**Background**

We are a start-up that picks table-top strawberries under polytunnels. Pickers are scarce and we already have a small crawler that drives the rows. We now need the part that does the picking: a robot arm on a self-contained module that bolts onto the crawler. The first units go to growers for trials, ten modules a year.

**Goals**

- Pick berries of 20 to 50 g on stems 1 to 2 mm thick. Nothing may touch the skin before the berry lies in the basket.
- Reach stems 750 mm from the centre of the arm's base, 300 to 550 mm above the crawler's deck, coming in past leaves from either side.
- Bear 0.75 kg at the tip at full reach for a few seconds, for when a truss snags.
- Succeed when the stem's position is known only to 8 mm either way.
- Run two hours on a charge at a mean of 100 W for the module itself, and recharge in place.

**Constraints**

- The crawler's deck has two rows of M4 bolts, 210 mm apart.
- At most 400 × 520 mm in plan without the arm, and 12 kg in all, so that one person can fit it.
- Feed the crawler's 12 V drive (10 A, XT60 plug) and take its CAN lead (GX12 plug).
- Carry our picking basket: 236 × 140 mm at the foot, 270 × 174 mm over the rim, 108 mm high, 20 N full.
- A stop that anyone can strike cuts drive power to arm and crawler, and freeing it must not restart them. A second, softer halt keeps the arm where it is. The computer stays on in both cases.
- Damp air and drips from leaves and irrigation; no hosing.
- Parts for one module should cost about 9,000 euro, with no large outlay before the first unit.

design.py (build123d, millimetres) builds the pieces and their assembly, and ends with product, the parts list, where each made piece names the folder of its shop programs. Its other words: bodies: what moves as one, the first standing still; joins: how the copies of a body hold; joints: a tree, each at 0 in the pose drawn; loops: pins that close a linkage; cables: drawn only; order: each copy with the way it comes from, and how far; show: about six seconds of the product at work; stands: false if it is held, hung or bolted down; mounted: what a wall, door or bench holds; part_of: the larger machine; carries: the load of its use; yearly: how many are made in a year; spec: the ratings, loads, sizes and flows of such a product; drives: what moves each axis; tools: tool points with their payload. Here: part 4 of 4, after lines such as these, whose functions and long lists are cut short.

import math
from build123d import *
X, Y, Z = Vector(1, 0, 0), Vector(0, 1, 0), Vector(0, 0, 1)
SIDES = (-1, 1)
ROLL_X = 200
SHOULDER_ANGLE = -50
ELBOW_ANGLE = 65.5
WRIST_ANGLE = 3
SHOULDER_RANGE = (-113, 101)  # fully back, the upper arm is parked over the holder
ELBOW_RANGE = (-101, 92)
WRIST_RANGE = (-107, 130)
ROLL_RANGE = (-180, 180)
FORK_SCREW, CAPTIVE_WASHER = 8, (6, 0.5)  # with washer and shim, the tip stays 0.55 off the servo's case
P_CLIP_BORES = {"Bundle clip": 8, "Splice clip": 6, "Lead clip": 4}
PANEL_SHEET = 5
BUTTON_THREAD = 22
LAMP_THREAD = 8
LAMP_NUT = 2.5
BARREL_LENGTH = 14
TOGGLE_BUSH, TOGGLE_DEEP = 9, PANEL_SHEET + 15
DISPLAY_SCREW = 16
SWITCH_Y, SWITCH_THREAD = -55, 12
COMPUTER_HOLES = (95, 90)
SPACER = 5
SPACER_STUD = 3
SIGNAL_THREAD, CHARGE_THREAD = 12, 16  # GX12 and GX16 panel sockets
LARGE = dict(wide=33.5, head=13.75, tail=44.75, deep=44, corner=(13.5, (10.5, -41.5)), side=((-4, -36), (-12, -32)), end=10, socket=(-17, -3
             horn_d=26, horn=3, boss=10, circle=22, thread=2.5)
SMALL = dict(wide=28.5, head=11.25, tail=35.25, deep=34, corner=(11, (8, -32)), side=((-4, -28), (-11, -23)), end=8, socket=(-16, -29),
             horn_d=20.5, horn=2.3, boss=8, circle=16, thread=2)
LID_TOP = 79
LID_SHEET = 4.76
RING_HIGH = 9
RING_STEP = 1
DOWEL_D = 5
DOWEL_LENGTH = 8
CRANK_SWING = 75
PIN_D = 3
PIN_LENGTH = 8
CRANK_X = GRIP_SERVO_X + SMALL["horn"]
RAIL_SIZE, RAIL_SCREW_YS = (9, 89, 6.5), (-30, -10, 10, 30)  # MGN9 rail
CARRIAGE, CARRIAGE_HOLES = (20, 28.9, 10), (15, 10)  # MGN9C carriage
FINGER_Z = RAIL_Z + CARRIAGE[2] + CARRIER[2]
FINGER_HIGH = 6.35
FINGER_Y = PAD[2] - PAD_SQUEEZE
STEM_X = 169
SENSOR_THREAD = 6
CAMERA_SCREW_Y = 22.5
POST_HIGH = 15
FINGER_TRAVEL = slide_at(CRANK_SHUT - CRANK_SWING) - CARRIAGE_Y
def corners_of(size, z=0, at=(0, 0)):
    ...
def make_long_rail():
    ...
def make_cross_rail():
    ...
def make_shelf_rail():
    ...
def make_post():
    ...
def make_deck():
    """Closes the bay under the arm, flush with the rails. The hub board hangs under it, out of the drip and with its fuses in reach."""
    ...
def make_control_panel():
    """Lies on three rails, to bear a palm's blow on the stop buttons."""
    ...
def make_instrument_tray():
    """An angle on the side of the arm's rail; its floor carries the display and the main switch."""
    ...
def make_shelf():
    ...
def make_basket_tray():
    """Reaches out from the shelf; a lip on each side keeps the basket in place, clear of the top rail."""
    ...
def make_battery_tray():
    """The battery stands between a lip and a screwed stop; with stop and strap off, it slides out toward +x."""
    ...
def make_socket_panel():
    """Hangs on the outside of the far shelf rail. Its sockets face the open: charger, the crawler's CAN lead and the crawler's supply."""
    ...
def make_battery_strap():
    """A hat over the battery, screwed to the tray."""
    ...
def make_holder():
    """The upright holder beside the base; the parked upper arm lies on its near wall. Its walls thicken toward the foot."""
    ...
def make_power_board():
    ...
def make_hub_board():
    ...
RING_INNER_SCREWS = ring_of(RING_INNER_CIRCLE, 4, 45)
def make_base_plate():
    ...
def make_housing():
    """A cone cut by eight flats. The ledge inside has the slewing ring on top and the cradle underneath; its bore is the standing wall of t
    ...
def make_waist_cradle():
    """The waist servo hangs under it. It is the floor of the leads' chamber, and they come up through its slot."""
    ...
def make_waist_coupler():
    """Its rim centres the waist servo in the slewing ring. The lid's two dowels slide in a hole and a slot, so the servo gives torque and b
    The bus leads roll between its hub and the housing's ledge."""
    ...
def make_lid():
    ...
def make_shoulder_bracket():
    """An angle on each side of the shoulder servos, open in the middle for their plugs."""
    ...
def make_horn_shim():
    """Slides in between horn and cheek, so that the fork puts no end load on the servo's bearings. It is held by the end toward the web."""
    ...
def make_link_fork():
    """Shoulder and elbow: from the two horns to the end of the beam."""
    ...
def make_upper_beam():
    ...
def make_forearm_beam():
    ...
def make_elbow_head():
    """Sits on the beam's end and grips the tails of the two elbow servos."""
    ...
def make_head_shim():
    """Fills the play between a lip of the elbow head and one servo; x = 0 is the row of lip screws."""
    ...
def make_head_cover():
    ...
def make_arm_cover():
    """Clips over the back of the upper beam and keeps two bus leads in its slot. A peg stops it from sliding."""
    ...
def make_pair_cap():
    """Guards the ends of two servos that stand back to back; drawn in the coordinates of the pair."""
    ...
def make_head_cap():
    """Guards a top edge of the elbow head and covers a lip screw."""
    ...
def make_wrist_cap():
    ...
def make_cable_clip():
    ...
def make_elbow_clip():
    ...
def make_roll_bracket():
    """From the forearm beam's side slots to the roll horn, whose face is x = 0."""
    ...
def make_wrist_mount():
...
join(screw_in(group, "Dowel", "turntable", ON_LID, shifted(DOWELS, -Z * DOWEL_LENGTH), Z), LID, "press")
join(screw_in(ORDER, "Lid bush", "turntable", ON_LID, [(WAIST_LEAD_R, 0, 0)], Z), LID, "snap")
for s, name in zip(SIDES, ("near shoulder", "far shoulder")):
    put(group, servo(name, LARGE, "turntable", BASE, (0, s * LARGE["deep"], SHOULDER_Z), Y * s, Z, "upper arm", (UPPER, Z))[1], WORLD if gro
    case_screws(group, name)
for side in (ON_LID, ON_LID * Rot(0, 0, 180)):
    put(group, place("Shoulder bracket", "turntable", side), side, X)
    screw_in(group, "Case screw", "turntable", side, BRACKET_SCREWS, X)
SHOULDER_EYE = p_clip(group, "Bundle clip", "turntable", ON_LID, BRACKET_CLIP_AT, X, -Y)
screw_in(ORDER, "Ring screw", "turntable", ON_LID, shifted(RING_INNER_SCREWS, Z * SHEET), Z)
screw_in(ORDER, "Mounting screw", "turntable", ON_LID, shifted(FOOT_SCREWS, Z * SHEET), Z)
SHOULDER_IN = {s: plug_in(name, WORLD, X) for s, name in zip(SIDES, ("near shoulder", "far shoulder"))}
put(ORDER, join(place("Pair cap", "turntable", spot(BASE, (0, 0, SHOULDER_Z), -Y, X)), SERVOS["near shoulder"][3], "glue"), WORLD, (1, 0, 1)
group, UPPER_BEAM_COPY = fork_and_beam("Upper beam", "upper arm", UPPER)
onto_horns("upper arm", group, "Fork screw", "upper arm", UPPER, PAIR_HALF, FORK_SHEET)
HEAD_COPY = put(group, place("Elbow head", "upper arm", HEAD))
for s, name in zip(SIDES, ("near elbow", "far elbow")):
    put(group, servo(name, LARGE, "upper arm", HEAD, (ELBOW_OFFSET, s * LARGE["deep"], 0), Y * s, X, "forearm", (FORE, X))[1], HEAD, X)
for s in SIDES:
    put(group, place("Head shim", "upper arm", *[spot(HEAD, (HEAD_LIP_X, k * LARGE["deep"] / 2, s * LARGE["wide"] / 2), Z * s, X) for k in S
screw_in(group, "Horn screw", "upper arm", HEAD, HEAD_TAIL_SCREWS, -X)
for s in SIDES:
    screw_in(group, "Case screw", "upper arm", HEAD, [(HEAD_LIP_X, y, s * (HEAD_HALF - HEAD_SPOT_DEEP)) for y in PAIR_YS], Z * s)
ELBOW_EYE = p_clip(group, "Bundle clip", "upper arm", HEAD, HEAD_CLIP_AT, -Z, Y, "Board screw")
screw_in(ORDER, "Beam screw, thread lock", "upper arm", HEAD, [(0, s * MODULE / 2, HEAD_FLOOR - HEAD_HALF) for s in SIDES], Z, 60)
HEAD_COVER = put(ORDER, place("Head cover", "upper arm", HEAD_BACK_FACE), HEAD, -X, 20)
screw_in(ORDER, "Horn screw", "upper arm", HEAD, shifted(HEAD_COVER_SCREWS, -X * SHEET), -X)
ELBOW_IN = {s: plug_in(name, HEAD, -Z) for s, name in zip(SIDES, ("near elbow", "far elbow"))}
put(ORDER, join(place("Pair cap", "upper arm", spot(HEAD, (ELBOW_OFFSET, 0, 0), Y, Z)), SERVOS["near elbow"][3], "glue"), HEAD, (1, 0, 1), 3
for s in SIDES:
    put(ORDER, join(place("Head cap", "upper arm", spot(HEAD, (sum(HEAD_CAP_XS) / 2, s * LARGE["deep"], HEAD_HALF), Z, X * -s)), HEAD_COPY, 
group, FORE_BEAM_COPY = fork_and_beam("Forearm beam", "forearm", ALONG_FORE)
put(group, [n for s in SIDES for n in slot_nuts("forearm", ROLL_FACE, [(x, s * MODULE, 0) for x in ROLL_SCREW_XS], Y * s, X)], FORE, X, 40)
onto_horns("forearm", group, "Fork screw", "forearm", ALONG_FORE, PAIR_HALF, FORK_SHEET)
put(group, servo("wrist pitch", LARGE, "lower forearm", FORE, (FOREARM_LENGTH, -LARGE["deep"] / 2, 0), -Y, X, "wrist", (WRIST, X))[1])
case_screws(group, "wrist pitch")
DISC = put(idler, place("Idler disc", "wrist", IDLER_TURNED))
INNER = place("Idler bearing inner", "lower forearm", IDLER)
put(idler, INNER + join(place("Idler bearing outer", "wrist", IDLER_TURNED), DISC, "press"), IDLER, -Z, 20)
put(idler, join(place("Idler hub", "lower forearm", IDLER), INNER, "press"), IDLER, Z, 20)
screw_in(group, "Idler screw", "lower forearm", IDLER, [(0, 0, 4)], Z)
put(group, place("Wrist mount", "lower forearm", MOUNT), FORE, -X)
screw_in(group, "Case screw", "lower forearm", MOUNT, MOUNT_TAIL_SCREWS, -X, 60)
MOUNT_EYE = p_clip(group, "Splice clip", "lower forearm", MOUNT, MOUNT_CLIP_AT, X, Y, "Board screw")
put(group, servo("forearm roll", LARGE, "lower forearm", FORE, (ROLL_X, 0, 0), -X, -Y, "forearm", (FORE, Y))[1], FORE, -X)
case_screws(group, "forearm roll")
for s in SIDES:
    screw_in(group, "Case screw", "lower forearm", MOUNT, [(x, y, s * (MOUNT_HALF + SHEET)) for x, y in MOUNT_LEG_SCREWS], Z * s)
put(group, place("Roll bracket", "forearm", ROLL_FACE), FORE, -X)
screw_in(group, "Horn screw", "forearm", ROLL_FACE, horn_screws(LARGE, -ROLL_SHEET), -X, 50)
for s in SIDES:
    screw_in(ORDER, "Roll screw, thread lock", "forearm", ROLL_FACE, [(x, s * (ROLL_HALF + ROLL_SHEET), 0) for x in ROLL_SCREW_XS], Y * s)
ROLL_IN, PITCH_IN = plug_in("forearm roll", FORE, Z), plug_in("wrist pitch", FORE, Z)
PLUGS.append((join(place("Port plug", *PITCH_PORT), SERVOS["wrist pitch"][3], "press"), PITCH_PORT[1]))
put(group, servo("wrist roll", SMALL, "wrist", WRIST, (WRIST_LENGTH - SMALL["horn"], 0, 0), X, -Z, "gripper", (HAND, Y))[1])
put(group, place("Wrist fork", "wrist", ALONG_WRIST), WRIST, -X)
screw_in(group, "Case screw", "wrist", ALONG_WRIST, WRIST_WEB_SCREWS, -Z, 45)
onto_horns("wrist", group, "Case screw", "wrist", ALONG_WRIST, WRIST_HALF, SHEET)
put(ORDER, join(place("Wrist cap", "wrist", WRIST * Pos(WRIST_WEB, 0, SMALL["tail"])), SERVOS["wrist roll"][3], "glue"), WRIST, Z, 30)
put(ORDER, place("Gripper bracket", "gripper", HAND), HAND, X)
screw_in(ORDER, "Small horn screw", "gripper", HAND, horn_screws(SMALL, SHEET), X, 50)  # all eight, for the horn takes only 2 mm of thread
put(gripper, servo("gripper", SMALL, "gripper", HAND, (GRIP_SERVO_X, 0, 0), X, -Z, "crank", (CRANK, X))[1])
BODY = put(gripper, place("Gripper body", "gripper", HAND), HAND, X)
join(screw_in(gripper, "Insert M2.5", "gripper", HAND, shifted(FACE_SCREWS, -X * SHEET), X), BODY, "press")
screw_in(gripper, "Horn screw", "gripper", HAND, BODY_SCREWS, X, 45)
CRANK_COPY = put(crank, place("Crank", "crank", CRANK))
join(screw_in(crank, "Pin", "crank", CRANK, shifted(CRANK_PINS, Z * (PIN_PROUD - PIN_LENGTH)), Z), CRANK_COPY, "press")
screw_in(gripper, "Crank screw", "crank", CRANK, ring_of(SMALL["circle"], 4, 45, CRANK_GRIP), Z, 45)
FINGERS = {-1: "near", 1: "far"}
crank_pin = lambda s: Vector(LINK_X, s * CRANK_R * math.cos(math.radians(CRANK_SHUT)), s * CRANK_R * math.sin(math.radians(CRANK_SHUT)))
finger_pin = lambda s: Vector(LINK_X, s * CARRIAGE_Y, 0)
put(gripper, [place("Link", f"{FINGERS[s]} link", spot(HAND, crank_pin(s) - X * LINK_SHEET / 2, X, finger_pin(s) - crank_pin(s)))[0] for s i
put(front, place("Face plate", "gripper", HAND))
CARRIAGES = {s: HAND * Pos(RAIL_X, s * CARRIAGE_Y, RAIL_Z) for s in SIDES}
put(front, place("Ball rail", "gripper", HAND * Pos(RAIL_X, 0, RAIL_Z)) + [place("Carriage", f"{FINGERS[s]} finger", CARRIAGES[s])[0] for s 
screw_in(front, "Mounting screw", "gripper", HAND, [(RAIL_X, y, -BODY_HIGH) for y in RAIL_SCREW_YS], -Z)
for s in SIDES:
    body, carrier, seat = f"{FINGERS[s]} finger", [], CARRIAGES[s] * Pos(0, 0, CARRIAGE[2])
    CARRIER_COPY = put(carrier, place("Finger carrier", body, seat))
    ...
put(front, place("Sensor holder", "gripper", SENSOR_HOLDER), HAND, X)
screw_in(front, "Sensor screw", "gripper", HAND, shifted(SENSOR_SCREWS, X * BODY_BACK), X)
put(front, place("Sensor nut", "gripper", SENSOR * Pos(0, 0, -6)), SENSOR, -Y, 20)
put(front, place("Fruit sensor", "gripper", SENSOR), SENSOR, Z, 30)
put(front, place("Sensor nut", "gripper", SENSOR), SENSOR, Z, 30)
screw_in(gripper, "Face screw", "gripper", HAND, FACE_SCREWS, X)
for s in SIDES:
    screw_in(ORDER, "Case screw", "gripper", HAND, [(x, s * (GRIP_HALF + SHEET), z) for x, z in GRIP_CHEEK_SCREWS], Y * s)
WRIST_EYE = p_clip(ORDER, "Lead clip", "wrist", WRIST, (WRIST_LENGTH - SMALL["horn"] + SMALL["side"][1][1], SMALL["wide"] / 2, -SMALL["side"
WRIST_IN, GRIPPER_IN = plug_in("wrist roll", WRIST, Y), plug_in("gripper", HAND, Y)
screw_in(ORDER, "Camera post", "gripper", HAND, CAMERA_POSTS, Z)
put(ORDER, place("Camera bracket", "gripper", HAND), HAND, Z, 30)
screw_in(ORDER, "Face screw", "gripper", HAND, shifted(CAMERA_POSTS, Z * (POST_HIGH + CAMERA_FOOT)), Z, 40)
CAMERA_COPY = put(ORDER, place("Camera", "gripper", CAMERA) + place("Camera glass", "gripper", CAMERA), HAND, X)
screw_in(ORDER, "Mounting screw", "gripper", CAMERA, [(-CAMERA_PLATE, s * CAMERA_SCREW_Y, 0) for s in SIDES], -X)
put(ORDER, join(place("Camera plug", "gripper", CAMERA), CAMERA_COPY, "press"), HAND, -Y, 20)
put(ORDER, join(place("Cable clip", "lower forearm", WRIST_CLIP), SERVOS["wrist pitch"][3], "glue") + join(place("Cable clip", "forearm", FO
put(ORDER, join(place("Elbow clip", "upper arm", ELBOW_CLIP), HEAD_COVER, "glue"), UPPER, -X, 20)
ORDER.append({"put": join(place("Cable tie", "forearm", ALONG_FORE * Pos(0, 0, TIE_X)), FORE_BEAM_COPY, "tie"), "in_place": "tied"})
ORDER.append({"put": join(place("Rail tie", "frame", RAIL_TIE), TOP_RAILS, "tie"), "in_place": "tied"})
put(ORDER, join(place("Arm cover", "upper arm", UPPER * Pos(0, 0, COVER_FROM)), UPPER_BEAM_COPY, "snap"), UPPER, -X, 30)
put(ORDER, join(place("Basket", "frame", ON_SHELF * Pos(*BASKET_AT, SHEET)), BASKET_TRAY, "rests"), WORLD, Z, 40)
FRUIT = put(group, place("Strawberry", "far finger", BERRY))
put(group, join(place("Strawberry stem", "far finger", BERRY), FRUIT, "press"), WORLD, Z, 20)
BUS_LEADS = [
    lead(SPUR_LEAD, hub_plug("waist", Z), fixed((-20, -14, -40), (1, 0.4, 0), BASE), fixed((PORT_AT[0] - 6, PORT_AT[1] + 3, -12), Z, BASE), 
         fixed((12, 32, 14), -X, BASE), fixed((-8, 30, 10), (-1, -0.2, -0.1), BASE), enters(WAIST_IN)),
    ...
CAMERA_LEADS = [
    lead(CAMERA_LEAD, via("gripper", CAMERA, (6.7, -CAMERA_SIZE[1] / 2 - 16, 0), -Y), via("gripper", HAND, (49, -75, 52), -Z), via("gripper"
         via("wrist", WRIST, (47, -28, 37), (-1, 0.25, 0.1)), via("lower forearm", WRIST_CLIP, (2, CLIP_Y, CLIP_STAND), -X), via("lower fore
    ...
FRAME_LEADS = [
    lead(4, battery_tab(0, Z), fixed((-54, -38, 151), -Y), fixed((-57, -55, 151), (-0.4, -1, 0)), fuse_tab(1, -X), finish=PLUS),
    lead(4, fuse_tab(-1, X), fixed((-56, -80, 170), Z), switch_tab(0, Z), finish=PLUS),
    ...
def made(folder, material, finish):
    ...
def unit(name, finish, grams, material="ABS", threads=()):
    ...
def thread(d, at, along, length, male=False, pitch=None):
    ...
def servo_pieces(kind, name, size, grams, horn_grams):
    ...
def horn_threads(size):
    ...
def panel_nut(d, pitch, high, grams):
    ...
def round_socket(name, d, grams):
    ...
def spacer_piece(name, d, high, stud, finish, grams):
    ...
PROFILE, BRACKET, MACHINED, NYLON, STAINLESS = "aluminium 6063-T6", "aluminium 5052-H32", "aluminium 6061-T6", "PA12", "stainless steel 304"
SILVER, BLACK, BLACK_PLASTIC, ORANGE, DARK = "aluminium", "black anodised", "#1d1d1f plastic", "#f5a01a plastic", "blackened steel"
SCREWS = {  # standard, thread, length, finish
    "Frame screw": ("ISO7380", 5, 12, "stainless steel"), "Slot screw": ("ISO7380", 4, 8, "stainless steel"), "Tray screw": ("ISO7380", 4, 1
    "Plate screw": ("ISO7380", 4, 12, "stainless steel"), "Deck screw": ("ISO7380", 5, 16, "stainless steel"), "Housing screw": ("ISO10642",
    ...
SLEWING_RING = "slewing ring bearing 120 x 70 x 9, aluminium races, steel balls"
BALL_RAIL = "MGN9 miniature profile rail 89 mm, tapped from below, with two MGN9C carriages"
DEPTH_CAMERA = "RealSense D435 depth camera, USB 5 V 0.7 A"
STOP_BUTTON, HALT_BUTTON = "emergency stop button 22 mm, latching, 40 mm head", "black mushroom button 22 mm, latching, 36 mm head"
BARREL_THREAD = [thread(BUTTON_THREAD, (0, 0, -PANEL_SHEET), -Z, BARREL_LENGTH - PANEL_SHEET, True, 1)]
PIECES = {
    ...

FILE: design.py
    "Blade finger": made("finger", MACHINED, "#4a2430 anodised"),
    "Stem pad": made("stem_pad", "rubber EPDM", "#6e2a34 rubber"), "Blade": made("blade", "stainless steel 420", "stainless steel"),
    "Anvil": made("anvil", "acetal (POM)", "dark grey plastic"), "Blade shim": made("blade_shim", STAINLESS, "stainless steel"),
    "Horn shim": made("horn_shim", STAINLESS, "stainless steel"), "Head shim": made("head_shim", STAINLESS, "stainless steel"),
    "Socket panel": made("socket_panel", BRACKET, SILVER),
    "Sensor holder": made("sensor_holder", NYLON, BLACK_PLASTIC),
    "Camera bracket": made("camera_bracket", NYLON, BLACK_PLASTIC),
    **servo_pieces("Large", "Dynamixel XM540-W270 bus servo 12 V, 10.6 N m stall, gears 272.5:1, 12-bit absolute encoder, driver inside", LARGE, 165, 7),
    **servo_pieces("Small", "Dynamixel XM430-W350 bus servo 12 V, 4.1 N m stall, gears 353.5:1, 12-bit absolute encoder, driver inside", SMALL, 82, 4),
    "Bus plug": unit("JST EH keyed plug, 3 poles", "dark grey plastic", 0.4, "PA6"),
    "Port plug": unit("PicoBlade keyed plug, 5 poles", "dark grey plastic", 0.1, "PA6"),
    **{name: unit(f"nylon P-clip {bore} mm", "black plastic", 0.5, "PA6") for name, bore in P_CLIP_BORES.items()},
    "Idler hub": unit("idler hub for the XM540 servo", SILVER, 0.6, MACHINED),
    "Idler disc": unit("idler disc for the XM540 servo", SILVER, 3, MACHINED, horn_threads(LARGE)),
    "Idler bearing inner": unit("ball bearing MR128 8 x 12 x 2.5", "steel", 0.4, "bearing steel 100Cr6"),
    "Idler bearing outer": unit("ball bearing MR128 8 x 12 x 2.5", "steel", 0.5, "bearing steel 100Cr6"),
    "Slewing ring outer": unit(SLEWING_RING, SILVER, 95, MACHINED),
    "Slewing ring inner": unit(SLEWING_RING, SILVER, 75, MACHINED, [thread(4, (x, y, RING_HIGH + RING_STEP), -Z, RING_HIGH) for x, y, _ in RING_INNER_SCREWS]),
    "Ball rail": unit(BALL_RAIL, "steel", 33, "stainless steel 420", [thread(3, (0, y, 0), Z, 5) for y in RAIL_SCREW_YS]),
    "Carriage": unit(BALL_RAIL, "steel", 16, "stainless steel 420", [thread(3, at, -Z, 3.6) for at in corners_of(CARRIAGE_HOLES, CARRIAGE[2])]),

    "Camera": unit(DEPTH_CAMERA, SILVER, 68, MACHINED, [thread(3, (0, s * CAMERA_SCREW_Y, 0), X, 4) for s in SIDES]),
    "Camera glass": unit(DEPTH_CAMERA, "black plastic", 4, "glass"),
    "Camera plug": unit("USB-C plug", "#5c1820 plastic", 3, "PVC"),
    "Camera post": spacer_piece("hexagon spacer M2.5 x 15, male and female", 2.5, POST_HIGH, 4, "chrome", 2),
    "Board spacer": spacer_piece("hexagon spacer M3 x 5, male and female", 3, SPACER, SPACER_STUD, "brass", 1),
    "Fruit sensor": unit("diffuse light sensor M6, range 60 mm, 12 V 20 mA, NPN open collector", "brass", 5, "brass C360", [thread(SENSOR_THREAD, (0, 0, -8), Z, 25, True)]),
    "Sensor nut": {"bought": "ISO4035 M6", "finish": "brass"},
    "Strawberry": {**unit("strawberry", "#d11f26 plastic", 24, "foam"), "prop": True},
    "Strawberry stem": {**unit("strawberry stem and calyx", "#56682c plastic", 0.5, "wood"), "prop": True},
    "Basket": unit("perforated basket 270 x 174 x 108", "#f6dccb plastic", 190, "PP"),
    "Slot nut": unit("T-slot nut M4 for slot 6", "zinc steel", 2.4, "mild steel S235", [thread(4, (0, 0, -0.6), -Z, 4.6)]),
    "Corner bracket": unit("die-cast corner bracket 28 x 28 for profile 20", SILVER, 11, "aluminium A380"),
    "End cap": unit("end cap for profile 20 x 20", "black plastic", 1.3, "PA6"),
    "Slot strip": unit("slot cover strip for slot 6", "#e6cf4a plastic", 1.5, "PP"),
    "Cable tie": unit("cable tie 3.6 mm", "black plastic", 0.8, "PA6"), "Rail tie": unit("double-loop cable tie 3.6 mm", "black plastic", 0.7, "PA6"),
    "Stop button": unit(STOP_BUTTON, "black plastic", 14, "PA6-GF30", BARREL_THREAD), "Stop button head": unit(STOP_BUTTON, "#e02a3a plastic", 16, "PA6"),
    "Halt button": unit(HALT_BUTTON, "chrome", 14, "PA6-GF30", BARREL_THREAD), "Halt button head": unit(HALT_BUTTON, "black plastic", 9, "PA6"),
    "Stop collar": unit("yellow collar for a 22 mm stop button", "#d9b23a plastic", 5, "PA6"),
    "Contact block": unit("switch contact block 22 mm, two normally closed contacts, 24 V 3 A", "black plastic", 22, "PA6-GF30", [thread(BUTTON_THREAD, (0, 0, 0), -Z, BARREL_LENGTH, pitch=1)]),
    "Toggle switch": unit("miniature toggle switch, momentary, 28 V 5 A, M6 bush", "chrome", 5, "brass C360", [thread(6, (0, 0, -PANEL_SHEET), Z, TOGGLE_BUSH, True, 0.75)]),
    "Toggle nut": panel_nut(6, 0.75, 1.6, 0.4),
    "Lamp": unit("LED panel lamp M8, blue, 12 V 15 mA", "#4f9dff plastic", 4, "brass C360", [thread(LAMP_THREAD, (0, 0, 0), -Z, 18, True, 0.75)]),
    "Lamp nut": panel_nut(LAMP_THREAD, 0.75, LAMP_NUT, 1),
    "Display": unit("battery display 12 V 0.3 W, lit", "#d6ccf4 plastic", 24, threads=[thread(3, (0, s * DISPLAY_SCREW, 0), Z, 6) for s in SIDES]),
    "Main switch": unit("toggle switch 12 V 30 A, M12 bush", "#35302c plastic", 32, "bakelite", [thread(SWITCH_THREAD, (0, 0, 0), Z, 11, True, 1)]),
    "Switch nut": panel_nut(SWITCH_THREAD, 1, 3, 2),
    "Receiver": unit("2.4 GHz receiver for the hand controller, USB 5 V 0.1 A, in a clear case", "#e4e6ee plastic", 45, "PC"),
    "Computer": unit("mini computer 19 V 65 W with fan, CAN port and digital inputs", "dark grey plastic", 520, threads=[thread(3, at, Z, 6) for at in corners_of(COMPUTER_HOLES)]),
    "Converter": unit("DC converter 12 V to 19 V 4 A, potted", SILVER, 110, "aluminium A380"),
    "Main fuse": unit("fuse holder with cap and a blade fuse 30 A", "black plastic", 18, "PA6"), "Charge fuse": unit("fuse holder with cap and a blade fuse 7.5 A", "black plastic", 18, "PA6"),
    "Receptacle": unit("fully insulated push-on receptacle 6.3 mm, 30 A", "#d8c040 plastic", 1.5, "PA6"),
    "Charge socket": round_socket("GX16 panel socket, keyed, 2 poles, 7 A", CHARGE_THREAD, 10), "Charge socket nut": panel_nut(CHARGE_THREAD, 1, 3, 2.5),
    "Signal socket": round_socket("GX12 panel socket, keyed, 4 poles", SIGNAL_THREAD, 6), "Signal socket nut": panel_nut(SIGNAL_THREAD, 1, 3, 2),
    "Battery": unit("LiFePO4 battery 12.8 V 18 Ah, 30 A lasting, 60 A for 3 s, with protection board and thermistor", "#2a2d33 plastic", 1950),
    "Battery pad": unit("self-adhesive foam pad 24 x 80 x 3", "black rubber", 0.6, "foam"),
    "Crawler socket": unit("XT60 panel socket, keyed, 30 A", "#e8c320 plastic", 6, "PA6"),
    "Lid bush": unit("nylon cable bush for a 12 mm hole", "black plastic", 0.3, "PA6"),
    "Cradle edging": unit("self-adhesive nylon edging for a short cable slot", "black plastic", 0.4, "PA6"), "Deck bush": unit("nylon cable bush for a 22 mm hole", "black plastic", 0.3, "PA6"),
    "Shelf edging": unit("self-adhesive nylon edging for a cable slot", "black plastic", 2, "PA6"),
    "Fork screw": unit("cap screw M2.5 x 8 with captive washer", DARK, 0.6, "bolt steel 23MnB4", [thread(2.5, (0, 0, 0), -Z, FORK_SCREW - CAPTIVE_WASHER[1], True)]),
    "Deck nut": {"bought": "ISO7040 M5", "finish": "stainless steel"}, "Socket nut": {"bought": "ISO10511 M2.5", "finish": "stainless steel"},
    "Clinch nut": {"bought": "CLINCH M4"}, "Dowel": {"bought": f"ISO2338 {DOWEL_D}x{DOWEL_LENGTH}"},
    "Insert M4": {"bought": "INSERT M4x6"}, "Insert M2.5": {"bought": "INSERT M2.5x4"}, "Pin": {"bought": f"ISO2338 {PIN_D}x{PIN_LENGTH}"},
    **{name: {"bought": f"{standard} M{d}x{length}", "finish": finish} for name, (standard, d, length, finish) in SCREWS.items()},
}


def hinge(name, on, moves, frame, at, axis, limits=None, drawn=0):
    joint = {"name": name, "type": "hinge", "on": on, "moves": moves, "at": point(frame, at), "axis": toward(frame, axis)}
    return {**joint, "range": [limit - drawn for limit in limits]} if limits else joint


def drive(joint, servos, stall, speed):
    """The second servo of a pair mirrors the first, and they share the load. Lasting torque is a fifth of stall, as the servos' maker gives it."""
    return {"joint": joint, "by": SERVOS[servos[0]][3], "rated": round(0.2 * stall * len(servos), 2), "peak": stall * len(servos), "speed": speed, "brake": False}


def copies(piece, shape):
    return [at * shape for at in SPOTS[piece]]


def screws(piece):
    return copies(piece, make_screw(*SCREWS[piece][:3]))


if __name__ == "__main__":
    assembly = Compound(children=[
        *copies("Long rail", make_long_rail()),  # Long rail
        *copies("Cross rail", make_cross_rail()),  # Cross rail
        *copies("Shelf rail", make_shelf_rail()),  # Shelf rail
        *copies("Post", make_post()),  # Post
        *copies("Deck", make_deck()),  # Deck
        *copies("Control panel", make_control_panel()),  # Control panel
        *copies("Instrument tray", make_instrument_tray()),  # Instrument tray
        *copies("Shelf", make_shelf()),  # Shelf
        *copies("Basket tray", make_basket_tray()),  # Basket tray
        *copies("Battery tray", make_battery_tray()),  # Battery tray
        *copies("Battery strap", make_battery_strap()),  # Battery strap
        *copies("Holder", make_holder()),  # Holder
        *copies("Power board", make_power_board()),  # Power board
        *copies("Hub board", make_hub_board()),  # Hub board
        *copies("Base plate", make_base_plate()),  # Base plate
        *copies("Housing", make_housing()),  # Housing
        *copies("Waist cradle", make_waist_cradle()),  # Waist cradle
        *copies("Waist coupler", make_waist_coupler()),  # Waist coupler
        *copies("Lid", make_lid()),  # Lid
        *copies("Shoulder bracket", make_shoulder_bracket()),  # Shoulder bracket
        *copies("Link fork", make_link_fork()),  # Link fork
        *copies("Upper beam", make_upper_beam()),  # Upper beam
        *copies("Forearm beam", make_forearm_beam()),  # Forearm beam
        *copies("Elbow head", make_elbow_head()),  # Elbow head
        *copies("Head cover", make_head_cover()),  # Head cover
        *copies("Arm cover", make_arm_cover()),  # Arm cover
        *copies("Pair cap", make_pair_cap()),  # Pair cap
        *copies("Head cap", make_head_cap()),  # Head cap
        *copies("Wrist cap", make_wrist_cap()),  # Wrist cap
        *copies("Cable clip", make_cable_clip()),  # Cable clip
        *copies("Elbow clip", make_elbow_clip()),  # Elbow clip
        *copies("Roll bracket", make_roll_bracket()),  # Roll bracket
        *copies("Wrist mount", make_wrist_mount()),  # Wrist mount
        *copies("Wrist fork", make_wrist_fork()),  # Wrist fork
        *copies("Gripper bracket", make_gripper_bracket()),  # Gripper bracket
        *copies("Gripper body", make_gripper_body()),  # Gripper body
        *copies("Face plate", make_face_plate()),  # Face plate
        *copies("Crank", make_crank()),  # Crank
        *copies("Link", make_link()),  # Link
        *copies("Finger carrier", make_finger_carrier()),  # Finger carrier
        *copies("Anvil finger", make_finger()),  # Anvil finger
        *copies("Blade finger", make_finger()),  # Blade finger
        *copies("Stem pad", make_stem_pad()),  # Stem pad
        *copies("Blade", make_blade()),  # Blade
        *copies("Anvil", make_anvil()),  # Anvil
        *copies("Blade shim", make_blade_shim()),  # Blade shim
        *copies("Horn shim", make_horn_shim()),  # Horn shim
        *copies("Head shim", make_head_shim()),  # Head shim
        *copies("Socket panel", make_socket_panel()),  # Socket panel
        *copies("Sensor holder", make_sensor_holder()),  # Sensor holder
        *copies("Camera bracket", make_camera_bracket()),  # Camera bracket
        *copies("Large servo", make_large_servo()),  # Large servo
        *copies("Large servo horn", make_large_horn()),  # Large servo horn
        *copies("Small servo", make_small_servo()),  # Small servo
        *copies("Small servo horn", make_small_horn()),  # Small servo horn
        *copies("Bus plug", make_bus_plug()),  # Bus plug
        *copies("Port plug", make_port_plug()),  # Port plug
        *copies("Bundle clip", make_p_clip(P_CLIP_BORES["Bundle clip"])),  # Bundle clip
        *copies("Splice clip", make_p_clip(P_CLIP_BORES["Splice clip"])),  # Splice clip
        *copies("Lead clip", make_p_clip(P_CLIP_BORES["Lead clip"])),  # Lead clip
        *copies("Idler hub", make_idler_hub()),  # Idler hub
        *copies("Idler disc", make_idler_disc()),  # Idler disc
        *copies("Idler bearing inner", make_idler_inner_ring()),  # Idler bearing inner
        *copies("Idler bearing outer", make_idler_outer_ring()),  # Idler bearing outer
        *copies("Slewing ring outer", make_slewing_outer_ring()),  # Slewing ring outer
        *copies("Slewing ring inner", make_slewing_inner_ring()),  # Slewing ring inner
        *copies("Ball rail", make_ball_rail()),  # Ball rail
        *copies("Carriage", make_carriage()),  # Carriage
        *copies("Camera", make_camera()),  # Camera
        *copies("Camera glass", make_camera_glass()),  # Camera glass
        *copies("Camera plug", make_camera_plug()),  # Camera plug
        *copies("Camera post", make_spacer(2.5, POST_HIGH, 4)),  # Camera post
        *copies("Board spacer", make_spacer(3, SPACER, SPACER_STUD)),  # Board spacer
        *copies("Fruit sensor", make_fruit_sensor()),  # Fruit sensor
        *copies("Sensor nut", make_nut(SENSOR_THREAD, 10, 3)),  # Sensor nut
        *copies("Strawberry", make_berry()),  # Strawberry
        *copies("Strawberry stem", make_berry_stem()),  # Strawberry stem
        *copies("Basket", make_basket()),  # Basket
        *copies("Slot nut", make_slot_nut()),  # Slot nut
        *copies("Corner bracket", make_corner_bracket()),  # Corner bracket
        *copies("End cap", make_end_cap()),  # End cap
        *copies("Slot strip", make_slot_strip()),  # Slot strip
        *copies("Cable tie", make_cable_tie()),  # Cable tie
        *copies("Rail tie", make_rail_tie()),  # Rail tie
        *copies("Stop button", make_stop_button()),  # Stop button
        *copies("Stop button head", make_stop_head()),  # Stop button head
        *copies("Halt button", make_halt_button()),  # Halt button
        *copies("Halt button head", make_halt_head()),  # Halt button head
        *copies("Stop collar", make_stop_collar()),  # Stop collar
        *copies("Contact block", make_contact_block()),  # Contact block
        *copies("Toggle switch", make_toggle()),  # Toggle switch
        *copies("Toggle nut", make_nut(6, 8, 1.6)),  # Toggle nut
        *copies("Lamp", make_lamp()),  # Lamp
        *copies("Lamp nut", make_nut(LAMP_THREAD, 11, LAMP_NUT)),  # Lamp nut
        *copies("Display", make_display()),  # Display
        *copies("Main switch", make_main_switch()),  # Main switch
        *copies("Switch nut", make_nut(SWITCH_THREAD, 15, 3)),  # Switch nut
        *copies("Receiver", make_receiver()),  # Receiver
        *copies("Computer", make_computer()),  # Computer
        *copies("Converter", make_converter()),  # Converter
        *copies("Main fuse", make_fuse_holder()),  # Main fuse
        *copies("Charge fuse", make_fuse_holder()),  # Charge fuse
        *copies("Receptacle", make_receptacle()),  # Receptacle
        *copies("Charge socket", make_round_socket(CHARGE_THREAD)),  # Charge socket
        *copies("Charge socket nut", make_nut(CHARGE_THREAD, 19, 3)),  # Charge socket nut
        *copies("Signal socket", make_round_socket(SIGNAL_THREAD)),  # Signal socket
        *copies("Signal socket nut", make_nut(SIGNAL_THREAD, 15, 3)),  # Signal socket nut
        *copies("Battery", make_battery()),  # Battery
        *copies("Battery pad", make_battery_pad()),  # Battery pad
        *copies("Crawler socket", make_crawler_socket()),  # Crawler socket
        *copies("Lid bush", make_lid_bush()),  # Lid bush
        *copies("Cradle edging", make_cradle_edging()),  # Cradle edging
        *copies("Deck bush", make_deck_bush()),  # Deck bush
        *copies("Shelf edging", make_shelf_edging()),  # Shelf edging
        *copies("Fork screw", make_fork_screw()),  # Fork screw
        *copies("Deck nut", make_nut(5, 8, 4.7, 1.5)),  # Deck nut
        *copies("Socket nut", make_nut(2.5, 5, 2, 0.75)),  # Socket nut
        *copies("Clinch nut", make_clinch_nut()),  # Clinch nut
        *copies("Dowel", make_dowel(DOWEL_D, DOWEL_LENGTH)),  # Dowel
        *copies("Insert M4", make_insert(4, 6)),  # Insert M4
        *copies("Insert M2.5", make_insert(2.5, 4)),  # Insert M2.5
        *copies("Pin", make_dowel(PIN_D, PIN_LENGTH)),  # Pin
        *screws("Frame screw"),  # Frame screw
        *screws("Slot screw"),  # Slot screw
        *screws("Tray screw"),  # Tray screw
        *screws("Plate screw"),  # Plate screw
        *screws("Deck screw"),  # Deck screw
        *screws("Housing screw"),  # Housing screw
        *screws("Ring screw"),  # Ring screw
        *screws("Beam screw, thread lock"),  # Beam screw, thread lock
        *screws("Mounting screw"),  # Mounting screw
        *screws("Board screw"),  # Board screw
        *screws("Holder screw"),  # Holder screw
        *screws("Idler screw"),  # Idler screw
        *screws("Computer screw"),  # Computer screw
        *screws("Panel screw"),  # Panel screw
        *screws("Sensor screw"),  # Sensor screw
        *screws("Cradle screw"),  # Cradle screw
        *screws("Horn screw"),  # Horn screw
        *screws("Case screw"),  # Case screw
        *screws("Servo case screw"),  # Servo case screw
        *screws("Face screw"),  # Face screw
        *screws("Finger screw"),  # Finger screw
        *screws("Small horn screw"),  # Small horn screw
        *screws("Roll screw, thread lock"),  # Roll screw, thread lock
        *screws("Crank screw"),  # Crank screw
        *screws("Blade screw"),  # Blade screw
        *screws("Seat screw"),  # Seat screw
        *screws("Clip screw"),  # Clip screw
    ])

TOOL_POINT = point(HAND, (STEM_X, -FINGER_Y, FINGER_Z + FINGER_HIGH / 2))
product = {
    "name": "Strawberry picking robot arm on its harvesting module",
    "yearly": 10,
    "pieces": PIECES,
    "bodies": BODIES,
    "joins": JOINS,

    # The ranges are limits stored in the servos. There are no hard stops, and the computer must keep the hand clear of base and frame.
    "joints": [
        hinge("waist", "frame", "turntable", BASE, (0, 0, LID_TOP - LID_SHEET - RING_HIGH / 2), Z, ROLL_RANGE),
        hinge("shoulder", "turntable", "upper arm", UPPER, (0, 0, 0), Y, SHOULDER_RANGE, SHOULDER_ANGLE),
        hinge("elbow", "upper arm", "forearm", FORE, (0, 0, 0), Y, ELBOW_RANGE, ELBOW_ANGLE),
        hinge("forearm roll", "forearm", "lower forearm", FORE, (ROLL_X, 0, 0), X, ROLL_RANGE),
        hinge("wrist pitch", "lower forearm", "wrist", WRIST, (0, 0, 0), Y, WRIST_RANGE, WRIST_ANGLE),
        hinge("wrist roll", "wrist", "gripper", HAND, (0, 0, 0), X, ROLL_RANGE),
        hinge("grip", "gripper", "crank", HAND, (CRANK_X, 0, 0), -X, (0, CRANK_SWING)),  # opens the pads 28 mm
        *[hinge(f"{FINGERS[s]} link", "crank", f"{FINGERS[s]} link", HAND, crank_pin(s), X) for s in SIDES],
        *[{**hinge(f"{FINGERS[s]} finger", "gripper", f"{FINGERS[s]} finger", CARRIAGES[s], (0, 0, 4.4), Y * s, (0, math.ceil(FINGER_TRAVEL * 10) / 10)), "type": "slide"} for s in SIDES],
    ],
    "loops": [{"between": [f"{FINGERS[s]} link", f"{FINGERS[s]} finger"], "at": point(HAND, finger_pin(s)), "axis": toward(HAND, X)} for s in SIDES],
    "drives": [
        drive("waist", ["waist"], 10.6, 180), drive("shoulder", ["near shoulder", "far shoulder"], 10.6, 180), drive("elbow", ["near elbow", "far elbow"], 10.6, 180),
        drive("forearm roll", ["forearm roll"], 10.6, 180), drive("wrist pitch", ["wrist pitch"], 10.6, 180),
        drive("wrist roll", ["wrist roll"], 4.1, 276), drive("grip", ["gripper"], 4.1, 276),
    ],
    # The arm reaches out for seconds at a time, and waits folded over the holder
    "tools": [{"on": "Blade finger-1", "at": TOOL_POINT, "payload_kg": 0.75}],
    # Supply rails
    #   Battery 12.8 V, 30 A: battery, main fuse 30 A, main switch, power board. A 14.6 V 5 A charger feeds it in place, by the charge socket and a 7.5 A fuse ahead of the switch.
    #   Motors 12.8 V: two relays in series on the power board feed the arm (fuse 20 A, 12 AWG and XT60 to the hub board) and the crawler (fuse 10 A, XT60 socket). The crawler drives only with the arm parked.
    #   Arm branches, fused on the hub board: waist 5 A (4.4 A at stall), shoulder 10 A (8.8), elbow 10 A (8.8), wrist 10 A (13.4 for seconds).
    #     Holding the rated load level takes 10.4 A in all, and shoulder and elbow at their peaks 19 A; the 20 A fuse bears all nine at stall, 35 A, for about a second.
    #   Stop loop 12.8 V, 0.25 A: the bright red button breaks both ends of the relays' coils and cuts all drives. They stay off until it is freed and the toggle is flicked; a third relay
    #     holds that state and reports it to the computer. No servo has a brake, so the arm then sinks. The black button is a digital input: the computer halts the crawler, and the arm holds under power.
    #   Computer 19 V, 65 W, which is 5.6 A from the battery and 6.6 A when it is low: fuse 10 A, converter. Its USB ports feed camera (red lead), receiver and the hub board's bus adapter; CAN goes to the crawler by the signal socket.
    # Each servo holds its own motor driver and encoder. The three branch leads (two 18 AWG cores, and data at 1 Mbit/s) each end in a crimped splice that a clip holds.
    # Every servo has a spur and plug of its own, so no plug carries more than one motor's current. The fruit sensor takes 12.8 V at the wrist's splice,
    # and its output goes to a pulled-up input of the pitch servo's external port, which is read over the bus. The lamp shows the motor rail, the display the battery. Both boards are varnished against damp.
    "cables": BUS_LEADS + CAMERA_LEADS + FRAME_LEADS,
    "order": ORDER,
    "show": [
        {"move": {"waist": 12, "shoulder": 42, "elbow": -50, "wrist pitch": 8}, "seconds": 1.3},
        {"move": {"forearm roll": 40, "wrist pitch": -12, "wrist roll": -65}, "seconds": 0.8},
        {"move": {"waist": 0, "shoulder": -8, "elbow": -4, "forearm roll": 0, "wrist pitch": 12, "wrist roll": 0}, "seconds": 1.2},
        {"move": {"waist": -95, "shoulder": 20, "elbow": 22, "wrist pitch": -34}, "seconds": 1.3},
        {"move": {"shoulder": 46, "elbow": 17, "wrist pitch": -35}, "seconds": 1},
        {"move": {"grip": CRANK_SWING}, "seconds": 0.5},
    ],
    "stands": False,
    "mounted": FOOT_RAILS,  # by drop-in T-nuts in the slots of their undersides; the crawler and its screws are left out
    "part_of": "crawler base",
    "carries": [{"on": ["Basket-1"], "newtons": 20}],  # a full basket
    "spec": {
        "grams": 10500,  # the arm's 4 kg, and an estimate of 6.5 kg for the frame with all that it carries
        "volts": 12.8, "watts": 100, "run_hours": 2,  # computer and converter 72 W, and a mean of 28 W for the arm
        # The gripper shuts on a current limit of 0.65 N m: about 60 N on each finger, of which the pads put about 7 on the stem, and 6.1 N m on each carriage, which bears 7.3.
        # The fingers spring under it until the edge lies flat on the anvil; the carriages follow by 0.9 each, and have 1.1 left to do so.
        "work": [{"drive": "grip", "by": "motor", "out": "near finger", "travel": 14, "newtons": 50, "rated": 820}],  # gripping and cutting a stem
        "loads": [{"on": "Blade finger-1", "newtons": 7.4, "way": [0, 0, -1], "at": TOOL_POINT}],
    },
}
